**Background**

Our toy brand wants a caged mini quadcopter for beginners who fly in living rooms. They will hit walls, ceilings and furniture many times per charge. It will be made under contract by a toy factory with a toolroom, several kinds of plastics moulding, metal pressing, wire forming, textile work, printing, electronics assembly and packing. The factory also has catalogue suppliers for drives, cells, connectors and hardware.

**Goals**

- Hovers and holds its height unaided, climbs, turns and flips.
- Flies 4.5 minutes per charge, on a 3.7 V supply at 8 W.
- Shows the flyer which way it faces.
- Touches a flat wall, floor or ceiling without a rotor touching it.
- Survives repeated 2 m falls onto a hard floor.
- A rotor, motor or damaged cage can be changed without soldering.

**Constraints**

- Volume: 200,000 a year.
- Price aim: 6 US dollars ex works for the craft alone, without handset, charging lead or packaging.
- Size: at most 110 x 110 mm and 35 mm high, as it stands on the floor, to fit our shared retail tray.
- Mass: at most 30 g, ready to fly.
- Use: indoors, 10 to 35 °C.
- Charging: from our existing 5 V USB lead, which ends in a Micro-B plug. No rotor may run while the lead is in.
- Control: by our existing 2.4 GHz handset.
- Standards: EN 71-1 and EN 62115.

# The design

**What flight and falls ask for**

I aim for 25 g, well under the 30 g limit, because every gram costs lift. To flip and recover, a small quadcopter wants thrust of about 1.5 times its weight, so some 38 g.

Flight takes 8 W x 0.075 h = 0.60 Wh.

A 2 m fall ends at 6.3 m/s. If cage and floor give 10 mm between them, the mean deceleration is 2000 / 10 = 200 g. The whole craft then pushes with about 50 N, and a 5 g cell with 10 N.

**A flat cage round four open rotors**

A ball cage would protect in every direction. The rotor tips reach 52 mm from the centre, so the ball would be over 104 mm high against a limit of 35 mm. Ducts fit, but a duct of 44 mm bore, 10 mm high and 0.8 mm thick weighs about 1 g, and four add 4 g. I choose two flat lattices joined by posts.

The rotor axes stand at ±22.5 mm in x and y, with propellers of 40.6 mm. That leaves 4.4 mm between neighbouring tips and 2.8 mm to the nearest post. The craft measures 99.2 mm over its post sockets.

- **Using the full 110 mm:** this allows 46 mm propellers. For the same thrust, torque rises with diameter, by 13%. Full-throttle current would go from an estimated 3.9 A to 4.4 A, beyond the 4 A of the battery plug I want.
- **Shrinking to 35 mm:** ideal hover power rises by 40.6 / 35, or 16%. Flight time falls to about 3.9 minutes.

**Four direct drives**

Brushless motors would last longer, but each needs a three-phase driver, and the price aim rules that out. I use brushed coreless motors, 6 mm across and 15 mm long, with the propeller pressed straight on the 0.8 mm shaft. Each motor's own bushes carry its rotor. Each needs one transistor on the board.

| Per rotor | Value |
|---|---|
| Hover at 27 g, estimated | 0.38 mN·m at 21,500 rpm |
| Full throttle, 0.38 x (26 / 21.5)² | 0.56 mN·m at 26,000 rpm |
| Motor, rated / peak | 0.5 / 0.9 mN·m |

Hover is inside the rating. Full throttle is above it and is for bursts only.

I estimate 11.5 g of thrust per rotor on a full cell, of which body and cage take about an eighth. That leaves 4 x 11.5 x 7/8 = 40 g, or 1.6 times the weight.

With left and right as seen by someone facing the nose, front left and rear right turn anticlockwise from above, the other two clockwise, so their torques cancel. One pip marks the anticlockwise propellers and pods, two the clockwise.

**The cell sets the middle of the craft**

A 3.7 V, 200 mAh lithium polymer pouch holds 0.74 Wh, and flight uses 81% of it, plus what the cell loses as heat. A 300 mAh cell would add about 2.6 g and pull the thrust ratio below 1.5, so the flight time has little reserve: an estimated 2.4 A in hover takes 0.18 of the 0.2 Ah. If it falls short, frame and cage must lose grams.

The cell is 17 x 28 x 7 mm and lies low in the tray on a closed floor. The flight board sits 1.35 mm above it, and a 2 mm foam pad is squeezed into that gap to stop rattling.

**One seam holds the motors**

Gluing the motors in would defeat repair. Instead the body divides at 9.4 mm height.

- **Below the seam:** each lower pod grips its can between four crush ribs, 5.8 mm across for a 6.0 mm can. A peg between the leads backs up the rear cap when a propeller is pressed on.
- **Above the seam:** the canopy carries four sleeves that close over the motors with 0.15 mm of play.

Screwing the canopy down at each pod would take 800,000 more screws a year. Four straps snap over barbs on the pods instead, with a hook of about 0.55 mm. The strap legs are 0.9 mm thick at the root and 4 mm long, so opening strains them by 1.5 x 0.9 x 0.55 / 4² = 4.6%. Polypropylene takes that for occasional opening.

**A cage that comes off**

A one-piece cage would trap the canopy, and the motors under it: the canopy must rise 15.6 mm to clear the shafts, and the lattice leaves only about 10.5 mm above its sleeves. The upper cage therefore plugs into the lower frame with eight pins.

The two mouldings may shrink differently, by about 0.2 mm over the 105 mm between opposite pins. Each 2.6 mm pin has 0.2 mm of room all round in its 3.0 mm socket. Its crush ribs grip across the line to the centre, so the pin can give along it.

The lattice's underside is 5.1 mm above the blades. Its top is 4 mm above the hubs, which stand under open rings. A cage 3 mm lower would leave the hubs only 1 mm in an inverted fall. At 34.3 mm the craft keeps 0.7 mm of the height limit for moulding tolerances.

**Plastics and tools**

Frame, canopy and cage are injection moulded in polypropylene. It is light, bends without cracking at room temperature and suits the snaps. I estimate these three at 11 g; in ABS they would gain nearly 2 g. At 30 s a shot, 200,000 shots take about 1,700 hours, so one cavity each is enough. The propellers, 400,000 of each hand, need two cavities each for the same hours.

Walls are mostly 0.7 to 0.9 mm, with draft on nearly all upright faces. Canopy and cage open in a straight pull. The frame needs one slide, for the lamp hole. Windows and slits form where steel closes on steel.

The propellers are moulded in nylon (PA6), with 0.25 mm edges, the thinnest our moulds fill reliably. The foam pieces are cut on steel-rule dies.

**Board, wires and charging**

One 0.8 mm FR4 board carries the controller, gyro, pressure sensor, radio, motor switches and charger. The pressure sensor holds height; a foam collar and open-cell foam shield it from rotor wash. A 31 mm wire, a quarter wave at 2.4 GHz, is the aerial. A white 3 mm lamp marks the nose.

The 0.6 mm motor leads run under the motors and through the hollow arms to keyed plugs, so none crosses a rotor. The Micro-B socket and power switch sit at the tail. The tail fins end just short of the socket's mouth; if they ran past it, one would limit the plug's body to 10.5 mm wide. USB power holds the master switch off, so the motors cannot run while charging.

**Assembly and repair**

1. Press the motors into the frame, then lay in the cell and its pad.
2. Lower the soldered and tested board 2 mm behind its place, slide it forward so that the lamp enters its hole, and drive two screws.
3. Plug in the motors, then the cell.
4. Snap on the canopy, press on the propellers and plug in the upper cage.

The same steps backward reach every motor without an iron.

**Check against the brief**

| Target | Verdict |
|---|---|
| 110 x 110 x 35 mm | Met: 99.2 x 99.2 x 34.3 mm |
| 30 g | 25 to 27 g by estimate with the present cage; to be weighed with the closer one |
| Hover, hold height, climb, turn, flip | To be tested with the closer cage; thrust ratio 1.6 with the present one on a full cell, 1.4 at half charge |
| 4.5 minutes at 8 W | To be tested; little reserve |
| 3.7 V supply | Met |
| Shows its heading | Nose lamp fitted; visibility to be tested |
| Rotors clear of flat surfaces | Met in gentle contact: 5.7 mm at the corners, more at the sides, 4 mm at the top; how far the cage gives in a hard knock has to be worked out |
| 2 m falls | Not yet met upside down, where the hubs can strike, nor shown flat on the feet, with 1.3 mm to give; otherwise to be tested |
| Repair without soldering | Met: rotors and upper cage pull off, motors unplug, the lower cage is changed with its frame |
| Micro-B charging | To be tested with the lead: socket fitted, and the tail fins end short of the plug's body |
| No rotor runs while charging | To be tested |
| Handset, 10 to 35 °C | To be tested |
| EN 71-1, EN 62115 | Not ready for test: fingers can reach the blades |
| 200,000 a year | Tool capacity is enough at 30 s a shot; cycle to be tested |
| 6 dollars | Not costed; parts, moulding and labour have to be priced; served by brushed motors, snaps and nearly slide-free tools |

These weak spots are still in the model that follows and must be cured before release:

- **Thrust:** at half charge it falls to about 4 x 10 x 7/8 = 35 g, or 1.4 times the weight. If the craft comes out at 27 g, even a full cell gives just under 1.5. Frame and cage must get lighter, or the propellers lift more.
- **Battery plug:** full throttle draws an estimated 3.9 A of its 4 A. That is too close for an estimate: the current must be measured, and the throttle capped or poles added if it is higher.
- **Upper lattice:** it is limp. I estimate that about 4 N at its middle pushes it onto the canopy, and 3 N off-centre brings its bars near yield. A lighter push can still bring it down on turning blades. It must be stiff enough to stay off them; the depth and spacing of its bars have to be worked out together with the finger guard.
- **Inverted falls:** a hard one can still reach the hubs and shafts through the open rings. Cage and frame together must stop the body within the 4 mm above the hubs. For 25 g that takes 0.49 J / 4 mm, or about 120 N on average, and how they can hold it has to be worked out. The mean jolt is then 2000 / 4 = 500 g, and drop tests must show that cell and board stand it.
- **Flat falls:** on its feet the craft can sink only 1.3 mm before the tray strikes. Stopping in that distance means 2000 / 1.3, or about 1,500 g. Feet and tray must be reworked to give more.
- **Fingers:** the openings between ring and guard are about 18 mm wide, so the cage keeps blades off walls but not off fingers. This is the main risk under the toy standards. The cage must keep fingers off the blades from above, below and the sides, even when it is pressed; that costs thrust and mass, and both are tight. How close the bars must stand, and what they cost in thrust and grams, has to be worked out.

design.py (build123d, millimetres) builds the pieces and their assembly, and ends with product, the parts list, where each made piece names the folder of its shop programs. Its other words: bodies: what moves as one, the first standing still; joins: how the copies of a body hold; joints: a tree, each at 0 in the pose drawn; holds_by: the pair that keeps a setting, or hand, or load; cables: drawn only; order: each copy with the way it comes from, and how far; show: about six seconds of the product at work; yearly: how many are made in a year; spec: the ratings, loads, sizes and flows of such a product; drives: what moves each axis; balances: it walks, flies, swims or balances. Part 1 of 2:

FILE: design.py
"""Caged mini toy quadcopter. The nose points to -y; heights count from the underside of the cage."""
import functools
import math

from build123d import *


# ---------------------------------------------------------------- layout
ROTOR = 22.5  # rotor axes from the centre, in x and in y
CAGE_H = 33.0  # 4 mm above the hubs
SEAM = 9.4  # where the canopy meets the lower frame
FOOT_H = 1.3  # the feet lift the cage off the floor
GUARD_R = 25.5  # centre line of the guard arcs and of the rim's corners
POST_AT = 47.2  # posts and sockets from the centre
WALL = 0.9
DRAFT = 1
TRAY_DRAFT = 0.6
POD_DRAFT = 1.6
BAR_DRAFT = 3
SHUT_OFF = 3  # where steel closes on steel
ROTOR_S = ROTOR * math.sqrt(2)  # rotor axes along the diagonal

# ---------------------------------------------------------------- upper cage
TOP_T = 1.6
TOP_BAR = 1.15
SPOKE_W = 0.9
RING_OUT, RING_IN = 13.8, 11.4
CROTCH_R = 0.25  # in the corners between bars
POST_D_TOP, POST_D_LOW = 3.4, 3.0
WING_TOP, WING_LOW, WING_T, WING_T_LOW = 5.1, 4.0, 0.95, 0.7
WING_AT = 47.85
WING_BLEND, PIP_D, PIP_H = 0.9, 1.0, 0.4  # the wings run into the rim; an ejector pip under the middle of each side
PIN_D, PIN_L, SEAT_L = 2.6, 4.0, 2.9  # a seat bears over SEAT_L
PIN_ROOM = 0.4  # round each pin, for the two cages' unlike shrinkage
PIN_RIB_D, PIN_GRIP = 0.8, 0.1  # crush ribs on each pin, and how much they are over the socket's bore
PIN_RIB_SPREAD = 60  # degrees between the two ribs of a flank
LEAD_IN = 0.3

# ---------------------------------------------------------------- lower cage
LOW_T = 1.3
LOW_BAR = 0.85
PAD_D = 1.7  # ejector pads on the rim
SOCKET_H, SOCKET_D_TOP, SOCKET_D_LOW = 14.7, 4.5, 4.8
SOCKET_BORE = PIN_D + PIN_ROOM
THROAT_Z, THROAT_D = 7.6, 2.85  # where the socket's two core pins meet
RIB_W = 1.0
RIB = [(25.9, 3.0), (43.8, 2.3), (45.4, 3.2)]  # distance from the centre, height

# ---------------------------------------------------------------- body; outlines are the right half, as (x, y, corner radius)
TAIL = 21.5
CHEEKS = [(7.2, -21, 3), (14.6, -15.9, 5), (16.3, -8.5, 15), (13.7, 10, 30), (13.1, TAIL, 1.6)]
DECK = [(0, -26.3, 8), (7.5, -22.8, 1.4), (11.1, -9, 6), (11.6, 5.4, 1.4), (6, 12.5, 1.4)]
TRAY_EDGE_R = 1.2
ROOF_Z, ROOF_R, ROOF_EDGE_R = 17.6, 130, 1.0
DECK_Z, DECK_R, DECK_Y, DECK_EDGE_R = 19.0, 120, -8, 0.7
TIER_STEP, TIER_DRAFT = 0.3, 12
TIERS = [  # the chevrons and the two hexagons on the deck, from the lowest up
    [(0, -23.1, 0), (6.6, -20.6, 0), (8.7, -10, 0), (8.6, 3.6, 0), (4.6, 5.2, 0)],
    [(0, -21.1, 0), (6.8, -18.5, 0), (7.2, -16, 0), (4, -11, 0)],
    [(0, -19.5, 0), (6.7, -16.9, 0), (7.8, -11.5, 0), (7.8, -3.6, 0), (4, 3.3, 0)],
    [(0, -17.6, 0), (5.9, -15.2, 0), (6.6, -4, 0), (3.4, 2, 0)],
]
SIDE_PANEL, PANEL_STEP = [(9.3, -9), (10.2, -9), (10.7, 4.6), (9.3, 3.6)], 0.2  # on each side of the hexagons
TAIL_PANEL = [(7.2, 7, 0), (7.4, 14, 0), (8.7, 20.2, 0)]
FLUTES, FLUTE_DEEP = [(0, 3.6), (-5.4, 2.4), (5.4, 2.4)], 0.3  # down the nose: x, width
FIN_X, FIN_T = 12.6, 1.15
FIN = [(17, SEAM), (22, SEAM), (21.9, 16.4), (20.5, 17.3), (17, 16.6)]  # y, z; they end short of the charge socket's mouth
CREST_X, CREST_T = 2.9, 0.9
CREST = [(9, 17), (20.9, 17), (20.6, 18.3), (19, 18.3)]  # y, z
LAMP_Z, LAMP_HOLE, BEZEL_D, BEZEL_Y, BEZEL_GAP = 8.4, 3.1, 7.0, -25.7, 0.15
CRADLE_Y, CRADLE_W = -21.7, 5.4  # the lamp's flange bears on it
WINDOW_AT, WINDOW_W, WINDOW_H, WINDOW_TURN = (10.75, -17.35), 2.7, 5.6, 34.5

# ---------------------------------------------------------------- arms and pods
ARM_W, ARM_LOW, ARM_TOP, ARM_ROOT, ARM_EDGE_R = 4.8, 5.7, 11.8, 16, 1.2
CHUTE_S = ROTOR_S - 5.7  # the leads climb here
POD_D, POD_TOP, SLEEVE_D_TOP = 7.85, 20.85, 7.6
POD_BORE = 6.25
CRUSH_D, CRUSH_GRIP, CRUSH_TOP = 1.0, 0.2, 8.6  # four crush ribs grip the can, drawn uncrushed
SLEEVE_BORE_LOW, SLEEVE_BORE_TOP, CAP_HOLE, CAP_PLAY = 6.38, 6.16, 3.0, 0.15
PEG_L, PEG_W = 3.0, 1.3  # under the motor, between its leads
SLOT_W, SLOT_Z, SLOT_FLOOR = 2.4, 14.0, 2.75  # the sleeve's windows
SLIT_W, SLIT_LOW, SLIT_TOP, SLIT_FLOOR = 2.4, 3.3, 4.6, 2.45
FOOT_L, FOOT_W, FOOT_AT = 1.8, 0.9, 3.45
STRAP_W, STRAP_GAP, STRAP_IN, STRAP_OUT = 5.3, 3.35, 4.1, 4.9  # from the rotor's axis
STRAP_LOW, STRAP_BAR, STRAP_TOP = 4.2, 5.4, 12.0
BARB_OUT, BARB_W, BARB_PITCH, BARB_PLAY = 4.65, 0.85, 2.3, 0.15  # two at each pod, one on each side of the rib
BARB = [(0, BARB_OUT), (0.6, BARB_OUT - 0.03), (2.8, 3.5)]  # height, reach
GUIDE_TOP, GUIDE_T, GUIDE_PITCH = 4.0, 0.85, 4.4  # the ribs under each strap

# ---------------------------------------------------------------- motor: coreless 6 x 15
MOTOR_D, MOTOR_L, SHAFT_D, SHAFT_OUT = 6.0, 15.0, 0.8, 5.0
MOTOR_Z = 20.0  # its front face
MOTOR_SHELL, MOTOR_NOSE_D, MOTOR_NOSE_H, MOTOR_CAP_IN = 0.3, 2.2, 0.5, 0.4
MAGNET_D, MAGNET_FROM, MAGNET_TO = 4.2, -1.8, -10.8
CUP_IN, CUP_OUT, CUP_FROM, CUP_TO = 4.5, 5.1, -1.0, -11.9
COMMUTATOR_D, COMMUTATOR_TO, BUSH_L, BUSH_PLAY = 1.4, -13.5, 1.6, 0.03

# ---------------------------------------------------------------- propeller
PROP_D = 40.6
HUB_Z, HUB_D, HUB_H, HUB_WAIST, HUB_FLAT = 21.3, 4.1, 7.7, 3.9, 1.2
HUB_BORE, HUB_BORE_L = 0.7, MOTOR_Z + SHAFT_OUT - HUB_Z  # square: the shaft crushes four flats and stops on the floor
LEADING_Z, BLADE_EDGE, CAMBER = 4.7, 0.25, 0.065  # the blades are as thin as nylon fills
BLADE = [(1.2, 2.2, 1.6, 1.0), (5, 4.3, 2.1, 0.8), (9, 5.8, 2.2, 0.75), (13, 6.3, 1.95, 0.7), (17, 5.8, 1.45, 0.7), (20.6, 4.4, 0.9, 0.7)]  # radius, width in plan, drop to the trailing edge, thickness
HAND_PIPS = {1: 1, -1: 2}  # one pip (anticlockwise) or two (clockwise) under each blade's root and under its pod
HAND_PIP_AT, HAND_PIP_PITCH, HAND_PIP_H = 4.2, 1.6, 0.25
TIP_R, TIP_SWEEP = 6.5, 0.7
ROTORS = {  # side in x, side in y, hand (+1 anticlockwise from above), angle of the blades
    "front left": (-1, -1, 1, 46.5), "rear right": (1, 1, 1, 43.5), "front right": (1, -1, -1, -63), "rear left": (-1, 1, -1, -36.5)}

# ---------------------------------------------------------------- inside
CELL_W, CELL_L, CELL_T, CELL_Y, CELL_HEAD, CELL_PLAY = 17, 28, 7, -1, 3, 0.5  # 701725 and its protection board
RAIL_X, RAIL_H, BULKHEAD_H = 6.5, 0.15, 7.8  # the cell lies on two rails on a closed floor; a wall shuts it off from the nose windows
BAY_RIB_T, BAY_RIB_H, BAY_RIB_Y, BAY_STOP_X = 0.8, 4.0, -6.5, 5.5
CUSHION, FOAM_R = (10, 16, 2), 0.6
BOARD_T, BOARD_TAIL = 0.8, 21.3  # the board's tail lies on the tray's wall
BOARD_TOP = SEAM + BOARD_T
BOARD = [(7.8, -19, 0.6), (8.8, -13.2, 0.8), (13.8, -13.2, 0.6), (13.8, -1, 1), (12.5, 10.3, 0.5), (10.3, 10.3, 0.8), (10.3, 14.7, 0.8), (12.1, 14.7, 0.5),
         (11.4, 19, 1), (11.4, BOARD_TAIL, 0.5), (2.1, BOARD_TAIL, 0.5), (2.1, 17.4, 0.8)]  # open notches pass the leads at each arm and at the tail
BOARD_SLIDE = 2  # the board goes down this far back, and slides forward on its pegs to put the lamp in its bezel
SCREWS, PEGS = [(5.5, -17), (-10.9, 5.5)], [(-5.5, -17), (10.9, 5.5)]
BOSS_D, PILOT_D, PILOT_L, BOSS_CORE_D, BOSS_CORE_H = 3.0, 1.1, 4.8, 1.5, 3.7
BOARD_PEG_D, BOARD_PEG_H, BOARD_HOLE = 1.2, 1.5, 1.6
SCREW_D, SCREW_L, SCREW_HEAD_D, SCREW_HEAD_H = 1.4, 5, 2.7, 1.16
LEAD_D, CELL_LEAD_D, CELL_LEAD_Z, CELL_LEAD_PITCH = 0.6, 0.7, 3.0, 1.0
LAMP_D, LAMP_FLANGE_D, LAMP_L, LAMP_LEG, LAMP_PITCH, LAMP_LEG_Y = 3.0, 3.8, 5.2, 0.5, 2.54, -17.4
PIN_HOLE = 0.9
SWITCH_AT, SWITCH_PINS, SWITCH_PEGS = (6.75, 18.9), (-2.25, 0.75, 2.25), [(-1.5, -0.33), (1.5, -0.33)]  # MSK-12C02
SWITCH_L, SWITCH_FRONT, SWITCH_BACK, SWITCH_H, LEVER_L, LEVER_W, LEVER_T, SWITCH_TRAVEL = 6.7, 1.6, 1.0, 1.4, 2, 1.3, 0.7, 1.5
CHARGE_AT, CHARGE_W, CHARGE_H, CHARGE_BACK, CHARGE_FRONT, CHARGE_MOUTH = (-6.75, 18.7), 7.5, 2.45, 1.55, 3.45, (6.9, 1.85)  # USB 2.0 Micro-B
CHARGE_LEGS = [(3.5, -1.3, 0.5, 1.15), (2.5, 1.4, 0.85, 0.55)]  # on each side: x, y and the slot's sizes
POLE_PITCH, HEADER_SIDE, HEADER_BACK, HEADER_FRONT, HEADER_H = 1.2, 1.5, 2.0, 2.5, 1.45  # Molex Pico-EZmate, plugged from above
PLUG_SIDE, PLUG_BACK, PLUG_FRONT, PLUG_FLOOR, PLUG_H, PLUG_GRIP, PLUG_KEY = 1.0, 1.2, 2.0, 0.2, 1.35, 0.02, 0.6
PLUG_LEAD_Z = 0.8
MOTOR_SOCKETS = {-1: (11.1, -10.0), 1: (7.3, 12.45)}  # the right ones, at the front and the rear
CELL_SOCKET = (0, 13.05)
BARO_AT, BARO_FOAM, BARO_WINDOW, COLLAR_T = (8.4, -2.4), (6, 5.6, 2), (3, 2.6), 1.5
AERIAL_AT, AERIAL_D, AERIAL_HOLE = (-1.7, -15.6), 0.6, 0.7
TAIL_NOTCHES = [(SWITCH_AT[0], 9.4, BOARD_TOP + 1.7), (CHARGE_AT[0], 9.4, BOARD_TOP + 2.8)]  # x, width, top

ON_FLOOR = (Align.CENTER, Align.CENTER, Align.MIN)
SIDES = [(sx, sy) for sx in (-1, 1) for sy in (-1, 1)]
POSTS = [Rot(Z=turn) * Pos(side * ROTOR, 0) for turn in (0, 90, 180, 270) for side in (-1, 1)]  # each looks outward along its +y


def lean(height, angle):
    return height * math.tan(math.radians(angle))


def at(z, plan, down=False):
    """The faces of a plan at a height, looking up or down."""
    faces = [face if face.normal_at().Z > 0 else -face for face in plan.faces()]
    return [Pos(Z=z) * (-face if down else face) for face in faces]


def outline(half, inset=0.0):
    """A plan that is symmetric in x, from the corners of its right half."""
    corners = half + [(-x, y, r) for x, y, r in reversed(half) if x]
    with BuildSketch() as plan:
        Polygon(*[(x, y) for x, y, _ in corners], align=None)
        for x, y, r in corners:
            if r:
                fillet(plan.vertices().sort_by_distance((x, y, 0))[0], r)
        if inset:
            offset(amount=-inset, kind=Kind.INTERSECTION)
    return plan.sketch


def strip(x0, x1, width, turn=0.0, origin=(0, 0)):
    """A rectangle from x0 to x1, turned about an origin."""
    with BuildSketch() as plan:
        with Locations(Pos(*origin) * Rot(Z=turn) * Pos((x0 + x1) / 2, 0)):
            Rectangle(abs(x1 - x0), width)
    return plan.sketch


def four_corners(corner):
    """What is drawn at the rear right, at all four corners."""
    pair = [corner, corner.mirror(Plane.YZ)]
    return pair + [one.mirror(Plane.XZ) for one in pair]


# ================================================================ cages
def lattice_openings(bar, spoked):
    """The openings between rim, guard arcs and centre bars; the upper cage has rings, spokes and a star as well."""
    with BuildSketch() as quarter:
        with Locations((ROTOR, ROTOR)):
            Circle(GUARD_R - bar / 2)
        with Locations((bar / 2, bar / 2)):
            Rectangle(4 * ROTOR, 4 * ROTOR, align=Align.MIN, mode=Mode.INTERSECT)
        if spoked:
            with Locations((ROTOR, ROTOR)):
                Circle(RING_OUT / 2, mode=Mode.SUBTRACT)
                Rectangle(3 * GUARD_R, SPOKE_W, mode=Mode.SUBTRACT)
                Rectangle(SPOKE_W, 3 * GUARD_R, mode=Mode.SUBTRACT)
            fillet(quarter.vertices(), CROTCH_R)
            with Locations((ROTOR, ROTOR)):
                Circle(RING_IN / 2)
    with BuildSketch() as between:
        with PolarLocations(ROTOR + (GUARD_R - bar / 2) / 2, 4):
            Rectangle(GUARD_R - bar / 2, 2 * ROTOR)
        if spoked:
            Rectangle(ROTOR + 2, ROTOR + 2)
        with GridLocations(2 * ROTOR, 2 * ROTOR, 2, 2):
            Circle(GUARD_R + bar / 2, mode=Mode.SUBTRACT)
        fillet(between.vertices(), CROTCH_R)
    return Sketch([Rot(Z=turn) * face for turn in (0, 90, 180, 270) for face in quarter.faces()] + between.faces())


def lattice(bar, depth, z, down, spoked):
    """A flat lattice, widest at z."""
    with BuildSketch() as rim:
        RectangleRounded(2 * (ROTOR + GUARD_R) + bar, 2 * (ROTOR + GUARD_R) + bar, GUARD_R + bar / 2)
    with BuildPart() as grid:
        extrude(at(z, rim.sketch, down), depth, taper=BAR_DRAFT)
        openings = lattice_openings(bar - 2 * lean(depth, BAR_DRAFT), spoked)
        extrude(at(z - depth if down else z + depth, openings, not down), depth, taper=BAR_DRAFT, mode=Mode.SUBTRACT)
    return grid.part


def pin_ribs():
    """Two crush ribs on each flank of a pin: they grip across y and let it give along x, the line on which the cage shrinks."""
    crest = (SOCKET_BORE + PIN_GRIP) / 2
    with BuildPart() as crush:
        for z, r in ((SOCKET_H - PIN_L + 0.1, crest - 2 * LEAD_IN), (SOCKET_H - SEAT_L, crest - lean(SEAT_L - LEAD_IN, TRAY_DRAFT)), (SOCKET_H - LEAD_IN, crest), (SOCKET_H, crest)):
            with BuildSketch(Plane.XY.offset(z)):
                with Locations((r - PIN_RIB_D / 2, 0)):
                    Circle(PIN_RIB_D / 2)
        loft(ruled=True)
    with BuildPart() as ribs:
        for side in (-1, 1):
            with PolarLocations(0, 2, 90 + side * PIN_RIB_SPREAD / 2):
                add(crush.part)
    return ribs.part


def post():
    under = CAGE_H - TOP_T + 0.2
    with BuildPart() as wings:  # their ends are the post's shoulder
        rim, foot = CAGE_H - TOP_T, WING_TOP / 2 + WING_BLEND
        with BuildSketch(Plane.XZ):
            with BuildLine():
                Polyline((0, SOCKET_H), (WING_LOW / 2, SOCKET_H), (WING_TOP / 2, rim - WING_BLEND))
                RadiusArc((WING_TOP / 2, rim - WING_BLEND), (foot, rim), 1.2 * WING_BLEND)
                Polyline((foot, rim), (foot - 0.1, under), (0, under))
                mirror(about=Plane.YZ)
            make_face()
        extrude(amount=POST_D_TOP, both=True)
        with BuildSketch(Plane.YZ):
            with Locations((WING_AT - POST_AT, 0)):
                Polygon((-WING_T_LOW / 2, SOCKET_H), (WING_T_LOW / 2, SOCKET_H), (WING_T / 2, under), (-WING_T / 2, under), align=None)
        extrude(amount=WING_TOP, both=True, mode=Mode.INTERSECT)
    with BuildPart() as one:
        with BuildSketch(Plane.XZ):
            Polygon((0, SOCKET_H - PIN_L), (PIN_D / 2 - LEAD_IN, SOCKET_H - PIN_L), (PIN_D / 2 - lean(SEAT_L, TRAY_DRAFT), SOCKET_H - SEAT_L), (PIN_D / 2, SOCKET_H),
                    (POST_D_LOW / 2, SOCKET_H), (POST_D_TOP / 2, under), (POST_D_TOP / 2 - lean(TOP_T, BAR_DRAFT), CAGE_H), (0, CAGE_H), align=None)
        revolve(axis=Axis.Z)
        add(wings.part)
    return Pos(0, POST_AT) * one.part


@functools.cache
def make_upper_cage():
    with BuildPart() as cage:
        add(lattice(TOP_BAR, TOP_T, CAGE_H - TOP_T, down=False, spoked=True))
        with Locations(*POSTS):
            add(post())
        for side in (-1, 1):
            with PolarLocations(math.hypot(ROTOR, POST_AT), 4, side * math.degrees(math.atan2(ROTOR, POST_AT))):
                add(pin_ribs())
        with BuildSketch(Plane.XY.offset(CAGE_H - TOP_T)):
            with PolarLocations(ROTOR + GUARD_R, 4):
                Circle(PIP_D / 2)
        extrude(amount=-PIP_H, taper=TIER_DRAFT)
    return cage.part


def socket():
    with BuildPart() as one:
        with BuildSketch(Plane.XZ):
            Polygon((SOCKET_D_LOW / 2 - lean(LOW_T, BAR_DRAFT), 0), (SOCKET_D_LOW / 2, LOW_T), (SOCKET_D_TOP / 2, SOCKET_H), (0, SOCKET_H), (0, 0), align=None)
        revolve(axis=Axis.Z)
    with BuildPart() as bore:
        with BuildSketch(Plane.XZ):
            Polygon((0, 0), (THROAT_D / 2 + lean(THROAT_Z, POD_DRAFT), 0), (THROAT_D / 2, THROAT_Z),
                    (SOCKET_BORE / 2, SOCKET_H - LEAD_IN), (SOCKET_BORE / 2 + 0.15, SOCKET_H), (0, SOCKET_H), align=None)
        revolve(axis=Axis.Z)
    return Pos(0, POST_AT) * one.part, Pos(0, POST_AT) * bore.part


def rib():
    """From a pod out to a socket."""
    with BuildPart() as one:
        for y, high in RIB:
            low, top = RIB_W / 2 - lean(LOW_T, BAR_DRAFT), RIB_W / 2 - 0.1
            with BuildSketch(Plane.XZ.offset(-y)):
                Polygon((-low, 0), (low, 0), (RIB_W / 2, LOW_T), (top, high), (-top, high), (-RIB_W / 2, LOW_T), align=None)
        loft(ruled=True)
    return one.part


# ================================================================ lower frame
def tray_room(wall):
    with BuildPart() as room:
        for half in (CHEEKS, DECK):
            with BuildPart() as lobe:
                extrude(at(ARM_TOP + 1, outline(half, wall - lean(ARM_TOP + 1 - SEAM, TRAY_DRAFT)), down=True), ARM_TOP + 1 - wall, taper=TRAY_DRAFT)
                fillet(lobe.edges().group_by(Axis.Z)[0], TRAY_EDGE_R - WALL)
    return room.part


def tray_hull():
    with BuildPart() as hull:
        for half in (CHEEKS, DECK):
            with BuildPart() as lobe:
                extrude(at(0, outline(half, -lean(SEAM, TRAY_DRAFT))), SEAM, taper=TRAY_DRAFT)
                fillet(lobe.edges().group_by(Axis.Z)[0], TRAY_EDGE_R)
    return hull.part


def slit_groove():
    with BuildPart() as groove:
        extrude(at(-0.5, strip(SLIT_FLOOR, 5, SLIT_W + 0.5, 135, (ROTOR, ROTOR))), SLIT_TOP + 0.5, taper=SHUT_OFF)
    return groove.part


def lower_pod():
    """Pod, lead chute, arm, catch and feet at the rear right."""
    with BuildPart() as pod:
        extrude(at(0, strip(ARM_ROOT, ROTOR_S, ARM_W + 2 * lean(SEAM, TRAY_DRAFT), 45)), SEAM, taper=TRAY_DRAFT)
        extrude(at(0, strip(0, CHUTE_S, 3 * ARM_W, 45)), ARM_LOW, taper=DRAFT, mode=Mode.SUBTRACT)
        with Locations((ROTOR, ROTOR, 0)):
            Cone(POD_D / 2 + lean(SEAM, POD_DRAFT), POD_D / 2, SEAM, align=ON_FLOOR)
        for side in (-1, 1):
            extrude(at(0, strip(2.4, STRAP_OUT, GUIDE_T, origin=(ROTOR, ROTOR + side * GUIDE_PITCH / 2))), GUIDE_TOP, taper=DRAFT)
            for rise, reach in BARB:
                with BuildSketch(Plane.XY.offset(STRAP_BAR + BARB_PLAY + rise)):
                    add(strip(3.2, reach, BARB_W - 2 * lean(rise, POD_DRAFT), origin=(ROTOR, ROTOR + side * BARB_PITCH / 2)))
            loft(ruled=True)
        with BuildSketch():  # feet
            with Locations((ROTOR - FOOT_AT, ROTOR), (ROTOR + FOOT_AT, ROTOR)):
                SlotOverall(FOOT_L, FOOT_W, rotation=90)
        extrude(amount=-FOOT_H, taper=BAR_DRAFT)
        fillet(pod.edges().group_by(Axis.Z)[0], 0.3)
    return pod.part


def lower_pod_room():
    """Motor seat and the leads' way."""
    seat = MOTOR_Z - MOTOR_L
    with BuildPart() as crush:
        crest = (MOTOR_D - CRUSH_GRIP) / 2
        for z, r in ((0, crest - lean(seat, DRAFT)), (seat, crest), (CRUSH_TOP, crest + lean(CRUSH_TOP - seat, TRAY_DRAFT)), (SEAM - 0.1, POD_BORE / 2 + 0.12)):
            with BuildSketch(Plane.XY.offset(z)):
                with Locations((r + CRUSH_D / 2, 0)):
                    RegularPolygon(CRUSH_D / 2, 4)
        loft(ruled=True)
    with BuildPart() as room:
        with BuildSketch(Plane.XZ):
            Polygon((0, WALL), (POD_BORE / 2 - lean(seat, POD_DRAFT), WALL), (POD_BORE / 2 - lean(SEAT_L, DRAFT), SEAM - LEAD_IN - SEAT_L),
                    (POD_BORE / 2, SEAM - LEAD_IN), (POD_BORE / 2 + 0.1, SEAM), (0, SEAM), align=None)
        revolve(axis=Axis.Z)
        with BuildSketch(Plane.XY.offset(WALL)):
            SlotOverall(PEG_L, PEG_W, rotation=45)
        extrude(amount=seat + MOTOR_CAP_IN - WALL, taper=DRAFT, mode=Mode.SUBTRACT)
        with PolarLocations(0, 4):
            add(crush.part, mode=Mode.SUBTRACT)
        extrude(at(0, strip(SLIT_FLOOR - 0.75, 4, 6, 135)), SLIT_LOW, taper=DRAFT, mode=Mode.SUBTRACT)
    with BuildPart() as ways:
        add(Pos(ROTOR, ROTOR) * room.part)
        extrude(at(SEAM, strip(ARM_ROOT - 1, ROTOR_S - 1.5, ARM_W - 2 * WALL + 0.1, 45), down=True), SEAM - ARM_LOW - WALL, taper=TRAY_DRAFT)
        extrude(at(SEAM, strip(CHUTE_S + WALL - 0.1, ROTOR_S - 1.2, ARM_W - 2 * WALL, 45), down=True), SEAM - WALL, taper=TRAY_DRAFT)
        add(slit_groove())
    return ways.part


def nose_windows():
    with BuildPart() as right:
        extrude(at(-0.5, strip(-0.6, 2.6, WINDOW_W + 0.6, WINDOW_TURN - 90, WINDOW_AT)), WINDOW_H + 0.5, taper=SHUT_OFF)
    return [right.part, right.part.mirror(Plane.YZ)]


def tray_fittings():
    """Lamp cradle, bosses and battery bay."""
    foot, side, front = WALL - 0.2, CELL_W / 2 + CELL_PLAY, CELL_Y - CELL_L / 2 - CELL_PLAY + 0.2
    with BuildPart() as bulkhead:
        with BuildSketch(Plane.XY.offset(foot)), Locations((0, CELL_Y)):
            RectangleRounded(2 * (side + WALL), 2 * (CELL_Y - front + WALL), 0.4 + WALL)
        extrude(amount=BULKHEAD_H - foot, taper=0.7)
        with BuildSketch(Plane.XY.offset(BULKHEAD_H)), Locations((0, CELL_Y)):
            RectangleRounded(2 * side + 0.1, 2 * (CELL_Y - front) + 0.1, 0.5)
        extrude(amount=foot - BULKHEAD_H, taper=0.7, mode=Mode.SUBTRACT)
        split(bisect_by=Plane.XZ.offset(-BAY_RIB_Y))
    with BuildPart() as fittings:
        extrude(at(foot, strip(CRADLE_Y - WALL, CRADLE_Y + 0.05, CRADLE_W, 90)), LAMP_Z - foot, taper=0.5)
        with Locations(*[(x, y, foot) for x, y in SCREWS + PEGS]):
            Cone(BOSS_D / 2 + lean(SEAM, TRAY_DRAFT), BOSS_D / 2, SEAM - foot, align=ON_FLOOR)
        with Locations(*[(x, y, SEAM) for x, y in PEGS]):
            Cone(BOARD_PEG_D / 2, BOARD_PEG_D / 2 - 0.1, BOARD_PEG_H, align=ON_FLOOR)
        for turn in (0, 180):
            extrude(at(foot, strip(side - 0.15, 15.4, BAY_RIB_T + 0.15, turn, (0, BAY_RIB_Y))), SEAM - foot, taper=0.5)
            extrude(at(foot, strip(PEGS[1][0], 13.8, BOSS_D - 1, turn, (0, PEGS[1][1]))), SEAM - 1 - foot, taper=0.5)
        add(bulkhead.part)
        for x in (-RAIL_X, RAIL_X):
            extrude(at(foot, strip(-CELL_L / 2, CELL_L / 2 - CELL_HEAD, BAY_RIB_T, 90, (x, CELL_Y))), WALL + RAIL_H - foot, taper=BAR_DRAFT)
        for x in (-BAY_STOP_X, BAY_STOP_X):
            extrude(at(foot, strip(0, 2.5, BAY_RIB_T + 0.1, 90, (x, CELL_Y + CELL_L / 2 + CELL_PLAY))), BAY_RIB_H - foot, taper=DRAFT)
    return fittings.part


@functools.cache
def make_lower_frame():
    tube, bore = socket()
    with BuildPart() as frame:
        add(lattice(LOW_BAR, LOW_T, LOW_T, down=True, spoked=False))
        with BuildSketch(Plane.XY.offset(LOW_T)):  # ejector pads
            with PolarLocations(ROTOR + GUARD_R, 4):
                Circle(PAD_D / 2)
            with PolarLocations(ROTOR_S + GUARD_R, 4, 45):
                Circle(PAD_D / 2)
            with PolarLocations(ROTOR + math.sqrt(GUARD_R**2 - ROTOR**2), 4):
                Circle(PAD_D / 2 + 0.1)
        extrude(amount=-LOW_T, taper=BAR_DRAFT)
        with Locations(*POSTS):
            add(tube)
            add(rib())
            add(bore, mode=Mode.SUBTRACT)
        add(tray_hull())
        add(four_corners(lower_pod()))
        with BuildSketch(Plane.XZ.offset(-BEZEL_Y)):
            with Locations((0, LAMP_Z)):
                Circle(BEZEL_D / 2)
        extrude(amount=-2.6)
        add(tray_room(WALL), mode=Mode.SUBTRACT)
        add(four_corners(lower_pod_room()), mode=Mode.SUBTRACT)
        add(nose_windows(), mode=Mode.SUBTRACT)
        add(tray_fittings())
        with BuildSketch(Plane.XZ.offset(-BEZEL_Y)):
            with Locations((0, LAMP_Z)):
                Circle(LAMP_HOLE / 2)
        extrude(amount=BEZEL_Y - CRADLE_Y - 0.5, mode=Mode.SUBTRACT)
        with BuildSketch():  # each pod's hand
            for sx, sy, hand, _ in ROTORS.values():
                with Locations((sx * ROTOR, sy * ROTOR)), GridLocations(0, HAND_PIP_PITCH, 1, HAND_PIPS[hand]):
                    Circle(PIP_D / 2)
        extrude(amount=-HAND_PIP_H, taper=TIER_DRAFT)
        with Locations(*[(x, y, SEAM - PILOT_L) for x, y in SCREWS]):
            Cone(PILOT_D / 2 - 0.04, PILOT_D / 2 + 0.02, PILOT_L, align=ON_FLOOR, mode=Mode.SUBTRACT)
        for places, high in ((SCREWS, BOSS_CORE_H), (PEGS, SEAM - WALL)):  # bosses are cored from below
            with Locations(*[(x, y, 0) for x, y in places]):
                Cone(BOSS_CORE_D / 2 + lean(high, TRAY_DRAFT), BOSS_CORE_D / 2, high, align=ON_FLOOR, mode=Mode.SUBTRACT)
    return frame.part


# ================================================================ canopy
def roof(z):
    """All that lies under the shoulders' crown, whose ridge is at z."""
    return Solid.make_cylinder(ROOF_R, 80, Plane((0, -40, z - ROOF_R), x_dir=(0, 0, -1), z_dir=(0, 1, 0)))


def dome(z):
    """All that lies under the deck's crown, whose top is at z."""
    return Solid.make_sphere(DECK_R, Plane((0, DECK_Y, z - DECK_R), x_dir=(0, 0, -1), z_dir=(1, 0, 0)))


def crowned(plan, z, draft, crown, edge=0.0):
    with BuildPart() as block:
        extrude(at(z, plan), POD_TOP - z, taper=draft)
        add(crown, mode=Mode.INTERSECT)
        if edge:
            fillet(block.faces().sort_by(Axis.Z)[-1].edges(), edge)
    return block.part


def canopy_hull(wall=0.0):
    """Shoulders, deck and tiers; with a wall, the room inside them."""
    with BuildPart() as hull:
        add(crowned(outline(CHEEKS, wall), SEAM, DRAFT, roof(ROOF_Z - wall), 0 if wall else ROOF_EDGE_R))
        add(crowned(outline(DECK, wall and wall + FLUTE_DEEP / 2), SEAM, DRAFT, dome(DECK_Z - wall), 0 if wall else DECK_EDGE_R))
        for k, tier in enumerate(TIERS, 1):
            if not wall or k % 2:
                add(crowned(outline(tier, wall), ROOF_Z - 0.5 - wall, TIER_DRAFT, dome(DECK_Z + k * TIER_STEP - wall)))
    return hull.part


def sleeve_slots():
    """Two grooves from above break into the sleeve's bore and show the motor."""
    deep = POD_TOP + 0.5 - SLOT_Z
    with BuildPart() as slots:
        for turn in (90, 270):
            extrude(at(POD_TOP + 0.5, strip(SLOT_FLOOR - lean(deep, SHUT_OFF), 5, SLOT_W + lean(deep, SHUT_OFF), turn, (ROTOR, ROTOR)), down=True), deep, taper=SHUT_OFF)
    return slots.part


def strap_window():
    with BuildPart() as window:
        at_seam = STRAP_GAP + 2 * lean(SEAM - STRAP_BAR, SHUT_OFF)
        for z, width in ((STRAP_BAR, STRAP_GAP), (SEAM, at_seam), (STRAP_TOP + 0.5, at_seam + 2 * lean(STRAP_TOP + 0.5 - SEAM, DRAFT))):
            with BuildSketch(Plane.XY.offset(z)):
                add(strip(2.2, 7, width, origin=(ROTOR, ROTOR)))
        loft(ruled=True)
    return window.part


def upper_pod():
    """Sleeve, arm and snap strap at the rear right."""
    with BuildPart() as strap:
        extrude(at(SEAM, strip(2.4, STRAP_OUT + 0.05, STRAP_W, origin=(ROTOR, ROTOR))), STRAP_TOP - SEAM, taper=DRAFT)
        chamfer(strap.edges().group_by(Axis.Z)[-1].sort_by(Axis.X)[-1], 0.8)
        extrude(at(SEAM, strip(STRAP_IN - 0.05, STRAP_OUT + 0.05, STRAP_W, origin=(ROTOR, ROTOR)), down=True), SEAM - STRAP_LOW, taper=TRAY_DRAFT)
        add(strap_window(), mode=Mode.SUBTRACT)
    with BuildPart() as pod:
        extrude(at(SEAM, strip(ARM_ROOT, ROTOR_S, ARM_W, 45)), ARM_TOP - SEAM, taper=DRAFT)
        fillet(pod.edges().group_by(Axis.Z)[-1].sort_by(SortBy.LENGTH)[-2:], ARM_EDGE_R)
        with Locations((ROTOR, ROTOR, SEAM)):
            Cone(POD_D / 2, SLEEVE_D_TOP / 2, POD_TOP - SEAM, align=ON_FLOOR)
        fillet(pod.edges().group_by(Axis.Z)[-1], 0.6)
        add(strap.part)
    return pod.part


def upper_pod_room():
    with BuildPart() as bore:
        with BuildSketch(Plane.XZ):
            Polygon((0, SEAM), (SLEEVE_BORE_LOW / 2, SEAM), (SLEEVE_BORE_TOP / 2, MOTOR_Z + CAP_PLAY), (CAP_HOLE / 2, MOTOR_Z + CAP_PLAY), (CAP_HOLE / 2 - 0.03, POD_TOP), (0, POD_TOP), align=None)
        revolve(axis=Axis.Z)
    with BuildPart() as room:
        extrude(at(SEAM, strip(ARM_ROOT - 1, ROTOR_S, ARM_W - 2 * WALL + 0.1, 45)), ARM_TOP - SEAM - WALL, taper=DRAFT)
        add(Pos(ROTOR, ROTOR) * bore.part)
        add(sleeve_slots())
    return room.part


def canopy_notches():
    """The arch over the lamp's bezel, and the ways to the switch and the charge socket."""
    with BuildPart() as notches:
        with BuildSketch(Plane.XZ.offset(-BEZEL_Y + 0.8)):
            with Locations((0, LAMP_Z)):
                Circle(BEZEL_D / 2 + BEZEL_GAP)
        extrude(amount=-3.6)
        for x, width, top in TAIL_NOTCHES:
            extrude(at(SEAM - 0.5, strip(TAIL - 2, TAIL + 1.2, width + 0.5, 90, (x, 0))), top - SEAM + 0.5, taper=SHUT_OFF)
    return notches.part


def blade_of(profile, x, thick):
    """A fin along y, thinner toward its top."""
    low, high = min(z for _, z in profile), max(z for _, z in profile)
    with BuildPart() as fin:
        with BuildSketch(Plane.YZ.offset(x)):
            Polygon(*profile, align=None)
        extrude(amount=thick, both=True)
        extrude(at(low, strip(0, 2 * TAIL, thick, 90, (x, 0))), high - low + 0.1, taper=DRAFT, mode=Mode.INTERSECT)
    return [fin.part, fin.part.mirror(Plane.YZ)]


@functools.cache
def make_canopy():
    with BuildPart() as flutes:
        for x, width in FLUTES:
            extrude(at(POD_TOP, strip(21, 28, width + 0.2, -90, (x, 0)), down=True), POD_TOP - SEAM + 0.5, taper=DRAFT)
        extrude(at(SEAM - 1, outline(DECK, FLUTE_DEEP - lean(1, DRAFT))), POD_TOP, taper=DRAFT, mode=Mode.SUBTRACT)
    with BuildSketch() as panel:
        Polygon(*SIDE_PANEL, align=None)
    side_panel = crowned(panel.sketch, ROOF_Z - 0.5, DRAFT, dome(DECK_Z + PANEL_STEP))
    with BuildPart() as canopy:
        add(canopy_hull())
        add(flutes.part, mode=Mode.SUBTRACT)
        add(crowned(outline(TAIL_PANEL), ROOF_Z - 1, TIER_DRAFT, roof(ROOF_Z + PANEL_STEP)))
        add([side_panel, side_panel.mirror(Plane.YZ)])
        add(blade_of(FIN, FIN_X, FIN_T))
        add(blade_of(CREST, CREST_X, CREST_T))
        add(four_corners(upper_pod()))
        add(canopy_hull(WALL), mode=Mode.SUBTRACT)
        add(four_corners(upper_pod_room()), mode=Mode.SUBTRACT)
        add(canopy_notches(), mode=Mode.SUBTRACT)
    return canopy.part


# ================================================================ propellers
def camber_line(width, drop):
    """Leading edge, middle and trailing edge of a blade section, as (y, z)."""
    return (width / 2, LEADING_Z), (0, LEADING_Z - drop / 2 + CAMBER * width), (-width / 2, LEADING_Z - drop)


def propeller(pips):
    """Anticlockwise, with so many pips under each blade."""
    with BuildPart() as blade:
        for radius, width, drop, thick in BLADE:
            lead, middle, trail = (Vector(p) for p in camber_line(width, drop))
            edge, half = Vector(0, BLADE_EDGE / 2), Vector(0, thick / 2)
            with BuildSketch(Plane.YZ.offset(radius)):
                with BuildLine():
                    ThreePointArc(lead + edge, middle + half, trail + edge)
                    Line(trail + edge, trail - edge)
                    ThreePointArc(trail - edge, middle - half, lead - edge)
                    Line(lead - edge, lead + edge)
                make_face()
        loft()
        with BuildSketch():  # the tip is rounded, and swept back from the leading edge
            with Locations((PROP_D / 2 - TIP_R, -TIP_SWEEP)):
                Circle(TIP_R)
                Rectangle(PROP_D, 2 * TIP_R - 1, align=(Align.MAX, Align.CENTER))
        extrude(amount=HUB_H, mode=Mode.INTERSECT)
        for k in range(pips):
            middle = camber_line(*BLADE[1][1:3])[1][1]
            with Locations(Location((HAND_PIP_AT + k * HAND_PIP_PITCH, 0, middle), (180, 0, 0))):
                Cone(PIP_D / 2, PIP_D / 2 - 0.15, BLADE[1][3] / 2 + HAND_PIP_H, align=ON_FLOOR)
    with BuildPart() as whole:
        with BuildSketch(Plane.XZ):
            shoulder, neck = HUB_H - HUB_D / 2 + 0.1, HUB_D / 2 - 0.04
            with BuildLine():
                Polyline((HUB_FLAT / 2, HUB_H), (0, HUB_H), (0, 0), (HUB_D / 2 - lean(HUB_WAIST, DRAFT), 0), (HUB_D / 2, HUB_WAIST), (neck, shoulder))
                RadiusArc((neck, shoulder), (HUB_FLAT / 2, HUB_H), -(HUB_D / 2 + 0.05))
            make_face()
        revolve(axis=Axis.Z)
        with PolarLocations(0, 2):
            add(blade.part)
        for z, across in ((0, HUB_BORE + 2 * LEAD_IN), (HUB_BORE_L - SEAT_L, HUB_BORE), (HUB_BORE_L, HUB_BORE)):
            with BuildSketch(Plane.XY.offset(z)):
                Rectangle(across, across)
        loft(ruled=True, mode=Mode.SUBTRACT)
    return whole.part


@functools.cache
def make_propeller_ccw():
    return propeller(HAND_PIPS[1])


@functools.cache
def make_propeller_cw():
    with BuildPart() as mirrored:
        add(propeller(HAND_PIPS[-1]))
        mirror(about=Plane.XZ, mode=Mode.REPLACE)
    return mirrored.part


# ================================================================ board and foam
LAMP_PADS = [(k * LAMP_PITCH / 2, LAMP_LEG_Y) for k in (-1, 1)]
PEG_SLOTS = [(x, y - BOARD_SLIDE / 2) for x, y in PEGS]


def motor_socket(sx, sy):
    """x, y and turn of a motor's socket: the front leads leave it forward, the rear ones sideways."""
    x, y = MOTOR_SOCKETS[sy]
    return sx * x, y, 0 if sy < 0 else sx * 90


def board_plan():
    """The outline; the front peg's slot runs out at the edge."""
    with BuildSketch() as plan:
        add(outline(BOARD))
        with Locations(*PEG_SLOTS):
            SlotCenterToCenter(BOARD_SLIDE, BOARD_HOLE, rotation=90, mode=Mode.SUBTRACT)
    return plan.sketch


def make_flight_board():
    with BuildPart() as board:
        extrude(at(0, board_plan()), BOARD_T)
        switch_pegs = [(SWITCH_AT[0] - x, SWITCH_AT[1] - y) for x, y in SWITCH_PEGS]
        for places, d in ((SCREWS, BOARD_HOLE), (LAMP_PADS + switch_pegs, PIN_HOLE), ([AERIAL_AT], AERIAL_HOLE)):
            with Locations(*places):
                Hole(d / 2)
        with BuildSketch():
            for x, y, w, l in CHARGE_LEGS:
                with Locations((CHARGE_AT[0], CHARGE_AT[1] - y)), GridLocations(2 * x, 0, 2, 1):
                    SlotOverall(max(w, l), min(w, l), rotation=90 * (l > w))
        extrude(amount=BOARD_T, mode=Mode.SUBTRACT)
    return board.part


def foam_pad(width, length, thick):
    with BuildPart() as pad:
        with BuildSketch():
            RectangleRounded(width, length, FOAM_R)
        extrude(amount=thick)
    return pad.part


def make_battery_pad():
    return foam_pad(*CUSHION)


def make_sensor_collar():
    """Double-sided foam tape round the pressure sensor, so that no glue lies over its port."""
    with BuildPart() as collar:
        add(foam_pad(*BARO_FOAM[:2], COLLAR_T))
        with BuildSketch():
            RectangleRounded(*BARO_WINDOW, FOAM_R)
        extrude(amount=COLLAR_T, mode=Mode.SUBTRACT)
    return collar.part


def make_sensor_foam():
    return foam_pad(*BARO_FOAM)


# ================================================================ bought parts
def make_motor_stator():
    """Drawn shell, central tube with two bushes, magnet and rear cap."""
    shell, tube, bush, cap = MOTOR_D / 2 - MOTOR_SHELL, MOTOR_NOSE_D / 2, SHAFT_D / 2 + BUSH_PLAY, MOTOR_CAP_IN - MOTOR_L
    with BuildPart() as stator:
        with BuildSketch(Plane.XZ) as section:
            Polygon((0, cap), (shell - 0.2, cap), (shell - 0.2, -MOTOR_L), (MOTOR_D / 2, -MOTOR_L), (MOTOR_D / 2, 0), (tube, 0), (tube, MOTOR_NOSE_H), (bush, MOTOR_NOSE_H),
                    (bush, -BUSH_L), (tube - 0.3, -BUSH_L), (tube - 0.3, MAGNET_TO + BUSH_L), (bush, MAGNET_TO + BUSH_L), (bush, MAGNET_TO), (MAGNET_D / 2, MAGNET_TO),
                    (MAGNET_D / 2, MAGNET_FROM), (tube, MAGNET_FROM), (tube, -2 * MOTOR_SHELL), (shell, -2 * MOTOR_SHELL), (shell, cap + 0.7), (0, cap + 0.7), align=None)
            fillet(section.vertices().sort_by_distance((MOTOR_D / 2, 0, 0))[0], 0.4)
        revolve(axis=Axis.Z)
        with Locations((0, 0, cap + 0.7)), PolarLocations(COMMUTATOR_D / 2 + BUSH_PLAY + 0.1, 2):  # brushes
            Box(0.2, 3, 1.1, align=ON_FLOOR)
    return stator.part


def make_motor_rotor():
    """Shaft, commutator and cup winding."""
    shaft, end = SHAFT_D / 2, MOTOR_CAP_IN - MOTOR_L + 0.7 + BUSH_PLAY
    with BuildPart() as rotor:
        with BuildSketch(Plane.XZ):
            Polygon((0, end), (shaft, end), (shaft, COMMUTATOR_TO), (COMMUTATOR_D / 2, COMMUTATOR_TO), (COMMUTATOR_D / 2, CUP_TO), (CUP_OUT / 2, CUP_TO), (CUP_OUT / 2, CUP_FROM),
                    (CUP_IN / 2, CUP_FROM), (CUP_IN / 2, CUP_TO + 0.7), (COMMUTATOR_D / 2, CUP_TO + 0.7), (COMMUTATOR_D / 2, MAGNET_TO - 0.1), (shaft, MAGNET_TO - 0.1), (shaft, SHAFT_OUT - 0.1), (shaft - 0.1, SHAFT_OUT), (0, SHAFT_OUT), align=None)
        revolve(axis=Axis.Z)
    return rotor.part


def make_nose_lamp():
    """A 3 mm LED that shines along -y, its flange's front at the origin, its legs bent up to the board."""
    back, rise = LAMP_LEG_Y - CRADLE_Y, BOARD_TOP + 0.6 - LAMP_Z
    with BuildPart() as lamp:
        with BuildSketch() as section:
            Polygon((0, 1), (0, 1 - LAMP_L), (LAMP_D / 2, 1 - LAMP_L), (LAMP_D / 2, 0), (LAMP_FLANGE_D / 2, 0), (LAMP_FLANGE_D / 2, 1), align=None)
            fillet(section.vertices().sort_by_distance((LAMP_D / 2, 1 - LAMP_L, 0))[0], LAMP_D / 2 - 0.1)
        revolve(axis=Axis.Y)
        for x, _ in LAMP_PADS:
            with BuildSketch(Plane.YZ.offset(x)):
                with BuildLine():
                    FilletPolyline((0.9, 0), (back, 0), (back, rise), radius=0.7)
                trace(line_width=LAMP_LEG)
            extrude(amount=LAMP_LEG / 2, both=True)
    return lamp.part


def make_battery():
    with BuildPart() as cell:
        with Locations((0, -CELL_HEAD / 2, 0)):
            Box(CELL_W, CELL_L - CELL_HEAD, CELL_T, align=ON_FLOOR)
        fillet(cell.edges().filter_by(Axis.Y), 1.5)
        fillet(cell.faces().sort_by(Axis.Y)[0].edges(), 0.6)
        with Locations((0, (CELL_L - CELL_HEAD) / 2, 0.3)):  # protection board under tape
            Box(CELL_W - 2.5, CELL_HEAD, CELL_T - 1.6, align=ON_FLOOR)
        fillet(cell.faces().sort_by(Axis.Y)[-1].edges(), 0.5)
    return cell.part


def make_charge_socket():
    """USB 2.0 Micro-B receptacle, its mouth toward -y; four legs of its shell are soldered through the board."""
    wide, high = CHARGE_MOUTH
    with BuildPart() as receptacle:
        with Locations((0, (CHARGE_BACK - CHARGE_FRONT) / 2, 0)):
            Box(CHARGE_W, CHARGE_FRONT + CHARGE_BACK, CHARGE_H, align=ON_FLOOR)
        fillet(receptacle.edges().filter_by(Axis.Y).group_by(Axis.Z)[-1], 0.5)
        with BuildSketch(Plane.XZ.offset(CHARGE_FRONT)) as mouth:
            with Locations((0, CHARGE_H / 2)):
                Rectangle(wide, high)
            chamfer(mouth.vertices().group_by(Axis.Y)[0], 0.75)
            with Locations((0, CHARGE_H / 2 + 0.35)):  # tongue
                Rectangle(5, 0.6, mode=Mode.SUBTRACT)
        extrude(amount=-3.5, mode=Mode.SUBTRACT)
        for x, y, w, l in CHARGE_LEGS:
            with Locations((0, y, 0.1 - BOARD_T)), GridLocations(2 * x, 0, 2, 1):
                Box(w - 0.3, l - 0.3, BOARD_T, align=ON_FLOOR)
        with Locations((0, CHARGE_BACK, 0)), GridLocations(0.65, 0, 5, 1):  # contacts' tails
            Box(0.25, 0.8, 0.15, align=ON_FLOOR)
    return receptacle.part


def plug_plan(poles, grip=0.0):
    """One cut corner is the key."""
    with BuildSketch() as plan:
        with Locations((0, (PLUG_BACK - PLUG_FRONT) / 2)):
            Rectangle((poles - 1) * POLE_PITCH + 2 * PLUG_SIDE + grip, PLUG_BACK + PLUG_FRONT + grip)
        chamfer(plan.vertices().group_by(Axis.Y)[-1].sort_by(Axis.X)[0], PLUG_KEY)
    return plan.sketch


def header(poles):
    """Molex Pico-EZmate 78171: the plug is pressed in from above, and its leads leave toward -y."""
    span = (poles - 1) * POLE_PITCH
    with BuildPart() as housing:
        with Locations((0, (HEADER_BACK - HEADER_FRONT) / 2, 0)):
            Box(span + 2 * HEADER_SIDE, HEADER_BACK + HEADER_FRONT, HEADER_H, align=ON_FLOOR)
        extrude(at(PLUG_FLOOR, plug_plan(poles)), HEADER_H, mode=Mode.SUBTRACT)
        with Locations((0, -HEADER_FRONT, PLUG_LEAD_Z - 0.4)), GridLocations(POLE_PITCH, 0, poles, 1):
            Box(0.8, 2, HEADER_H, align=ON_FLOOR, mode=Mode.SUBTRACT)
        with Locations((0, HEADER_BACK, 0)), GridLocations(POLE_PITCH, 0, poles, 1):  # contacts' tails
            Box(0.3, 0.4, 0.15, align=ON_FLOOR)
    return housing.part


def plug(poles):
    """Molex Pico-EZmate 78172, crimped on its leads; drawn where it sits in its header."""
    with BuildPart() as housing:
        extrude(at(PLUG_FLOOR, plug_plan(poles, PLUG_GRIP)), PLUG_H)
        chamfer(housing.edges().group_by(Axis.Z)[0], 0.15)
    return housing.part


def make_motor_socket():
    return header(2)


def make_motor_plug():
    return plug(2)


def make_battery_socket():
    return header(4)


def make_battery_plug():
    return plug(4)


def make_switch_body():
    """A plastic base on two pegs, its lever toward -y. The pins leave its back; the cover's four tabs have lands of their own."""
    with BuildPart() as body:
        with Locations((0, (SWITCH_BACK - SWITCH_FRONT) / 2, 0)):
            Box(SWITCH_L, SWITCH_FRONT + SWITCH_BACK, SWITCH_H, align=ON_FLOOR)
            with GridLocations(SWITCH_L, SWITCH_FRONT + SWITCH_BACK - 0.4, 2, 2):
                Box(1.0, 0.4, 0.15, align=ON_FLOOR)
        with Locations((0, -SWITCH_FRONT, SWITCH_H / 2)):
            Box(LEVER_W + SWITCH_TRAVEL + 0.1, 2, LEVER_T + 0.1, mode=Mode.SUBTRACT)
        with Locations(*[(x, SWITCH_BACK + 0.5, 0) for x in SWITCH_PINS]):
            Box(0.4, 1.0, 0.15, align=ON_FLOOR)
        with Locations(*[(x, y, -0.5) for x, y in SWITCH_PEGS]):
            Cylinder(PIN_HOLE / 2 - 0.08, 0.5, align=ON_FLOOR)
    return body.part


def make_switch_lever():
    with BuildPart() as lever:
        with Locations((-SWITCH_TRAVEL / 2, 0.95 - SWITCH_FRONT, SWITCH_H / 2)):
            Box(LEVER_W, LEVER_L + 0.95, LEVER_T, align=(Align.CENTER, Align.MAX, Align.CENTER))
    return lever.part


def make_board_screw():
    with BuildPart() as screw:
        with BuildSketch(Plane.XZ):
            Polygon((0, -SCREW_L), (0.15, -SCREW_L), (SCREW_D / 2, 1.12 - SCREW_L), (SCREW_D / 2, 0), (SCREW_HEAD_D / 2, 0), (SCREW_HEAD_D / 2, 0.67), (0.95, SCREW_HEAD_H), (0, SCREW_HEAD_H), align=None)
        revolve(axis=Axis.Z)
        with Locations((0, 0, SCREW_HEAD_H)), PolarLocations(0, 2, angular_range=180):  # cross recess
            Box(1.5, 0.35, 1.3, mode=Mode.SUBTRACT)
    return screw.part


def spot(x=0.0, y=0.0, z=0.0):
    """A point of the craft as it stands on its feet."""
    return [x, y, z + FOOT_H]

def on_rotors(hand, z):
    return [Location(spot(sx * ROTOR, sy * ROTOR, z), (0, 0, angle)) for sx, sy, own, angle in ROTORS.values() if own == hand]


def on_board(x, y, turn):
    return Location(spot(x, y, BOARD_TOP), (0, 0, turn))


if __name__ == "__main__":
    stator, rotor, screw = make_motor_stator(), make_motor_rotor(), make_board_screw()
    sockets = [on_board(*motor_socket(sx, sy)) for sx, sy, _, _ in ROTORS.values()]
    assembly = Compound(children=[
        Location(spot()) * make_lower_frame(),  # Lower frame-1
        Location(spot()) * make_canopy(),  # Canopy-1
        Location(spot()) * make_upper_cage(),  # Upper cage-1
        *[place * stator for place in on_rotors(1, MOTOR_Z)],  # Motor CCW stator
        *[place * stator for place in on_rotors(-1, MOTOR_Z)],  # Motor CW stator
        *[place * rotor for place in on_rotors(1, MOTOR_Z)],  # Motor CCW rotor
        *[place * rotor for place in on_rotors(-1, MOTOR_Z)],  # Motor CW rotor
        *[place * make_propeller_ccw() for place in on_rotors(1, HUB_Z)],  # Propeller CCW
        *[place * make_propeller_cw() for place in on_rotors(-1, HUB_Z)],  # Propeller CW
        Location(spot(0, CRADLE_Y, LAMP_Z)) * make_nose_lamp(),  # Nose lamp-1
        Location(spot(z=SEAM)) * make_flight_board(),  # Flight board-1
        *[Location(spot(x, y, BOARD_TOP)) * screw for x, y in SCREWS],  # Board screw
        on_board(*SWITCH_AT, 180) * make_switch_body(),  # Power switch body-1
        on_board(*SWITCH_AT, 180) * make_switch_lever(),  # Power switch lever-1
        on_board(*CHARGE_AT, 180) * make_charge_socket(),  # Charge socket-1
        *[place * make_motor_socket() for place in sockets],  # Motor socket
        *[place * make_motor_plug() for place in sockets],  # Motor plug
        on_board(*CELL_SOCKET, 180) * make_battery_socket(),  # Battery socket-1
        on_board(*CELL_SOCKET, 180) * make_battery_plug(),  # Battery plug-1
        Location(spot(0, CELL_Y, WALL + RAIL_H)) * make_battery(),  # Battery-1
        Location(spot(0, CELL_Y - CELL_HEAD / 2, WALL + RAIL_H + CELL_T)) * make_battery_pad(),  # Battery pad-1
        Location(spot(*BARO_AT, BOARD_TOP)) * make_sensor_collar(),  # Sensor collar-1
        Location(spot(*BARO_AT, BOARD_TOP + COLLAR_T)) * make_sensor_foam(),  # Sensor foam-1
    ])


def diagonal(sx, sy, s, t, z):
    """s along a diagonal and t across it, as x, y and z."""
    return [sx * (s - t) / math.sqrt(2), sy * (s + t) / math.sqrt(2), z]


def lead(d, colour, way):
    return {"d": d, "finish": f"{colour} plastic", "through": [["airframe", spot(*point), list(heading)] for point, heading in way]}


def motor_lead(sx, sy, side, colour):
    """From the rear cap round the pod's floor, up the chute, along the open arm and through the board's notch into its plug.
    The front leads' slack hangs behind the nose windows."""
    inward, up, down = (-1, 0, 0), (0, 0, 1), (0, 0, -1)
    in_arm = [(ROTOR_S, side * 1.2, MOTOR_Z - MOTOR_L + MOTOR_CAP_IN, down), (ROTOR_S, side * 1.2, 3.6, down), (ROTOR_S - 2.05, side * 1.0, 1.55, inward),
              (ROTOR_S - 4.1, side * 0.7, 3.6, up), (ROTOR_S - 4.1, side * 0.7, 5.9, up), (ROTOR_S - 6.2, side * 0.7, 8.0, inward), (18.2 if sy < 0 else 20.6, side * 0.7, 8.0, inward)]
    way = [(diagonal(sx, sy, s, t, z), diagonal(sx, sy, *heading)) for s, t, z, heading in in_arm]
    (x, y), z = MOTOR_SOCKETS[sy], BOARD_TOP + PLUG_LEAD_Z
    if sy < 0:
        x, y = sx * (x - side * POLE_PITCH / 2), y - HEADER_FRONT
        way += [((x, y + 2, 5.4), down), ((x, y + 2, 4.2), down), ((x, y, 2.2), (0, -1, 0)), ((x, y - 2, 4.2), up), ((x, y - 2, z - 2), up),
                ((x, y, z), (0, 1, 0)), ((x, y + HEADER_FRONT - PLUG_FRONT, z), (0, 1, 0))]
    else:
        way += [((sx * (x + reach), y + side * POLE_PITCH / 2, z), (-sx, 0, 0)) for reach in (HEADER_FRONT, PLUG_FRONT)]
    return lead(LEAD_D, colour, way)


def battery_lead(k, colour):
    """From the protection board along the floor, up through the notch in the board's tail and forward into its plug."""
    x, y, z, bend = k * CELL_LEAD_PITCH, TAIL - WALL - 1, BOARD_TOP + PLUG_LEAD_Z, 2.4
    return lead(CELL_LEAD_D, colour, [
        ((x, CELL_Y + CELL_L / 2 - 0.8, CELL_LEAD_Z), (0, 1, 0)), ((x, y - bend, CELL_LEAD_Z), (0, 1, 0)), ((x, y, CELL_LEAD_Z + bend), (0, 0, 1)), ((x, y, z - bend), (0, 0, 1)),
        ((x, y - bend, z), (0, -1, 0)), ((k * POLE_PITCH, CELL_SOCKET[1] + PLUG_FRONT, z), (0, -1, 0))])


GREEN = "#14e04a plastic"
MOTOR = "coreless motor 6 x 15, shaft 0.8 x 5, 3.7 V, 1 A, 56000 rpm unloaded, "
HAND = {1: "CCW", -1: "CW"}
COPY = {name: f"{HAND[hand]} {{}}-{k % 2 + 1}" for k, (name, (_, _, hand, _)) in enumerate(ROTORS.items())}
STATORS = {name: "Motor " + copy.format("stator") for name, copy in COPY.items()}
ARMATURES = {name: "Motor " + copy.format("rotor") for name, copy in COPY.items()}
PROPELLERS = {name: "Propeller " + copy.replace(" {}", "") for name, copy in COPY.items()}
SWITCH = "slide switch SPDT MSK-12C02, surface mount, 1.5 mm travel, side lever 2"
MOTOR_HEADERS, MOTOR_PLUGS = ([f"Motor {part}-{k}" for k in range(1, 5)] for part in ("socket", "plug"))
FROM_ABOVE = {"from": [0, 0, 1], "travel": 35}

# The handset and the USB lead are sold with it and left out here
product = {
    "name": "Caged mini toy quadcopter",
    "yearly": 200000,
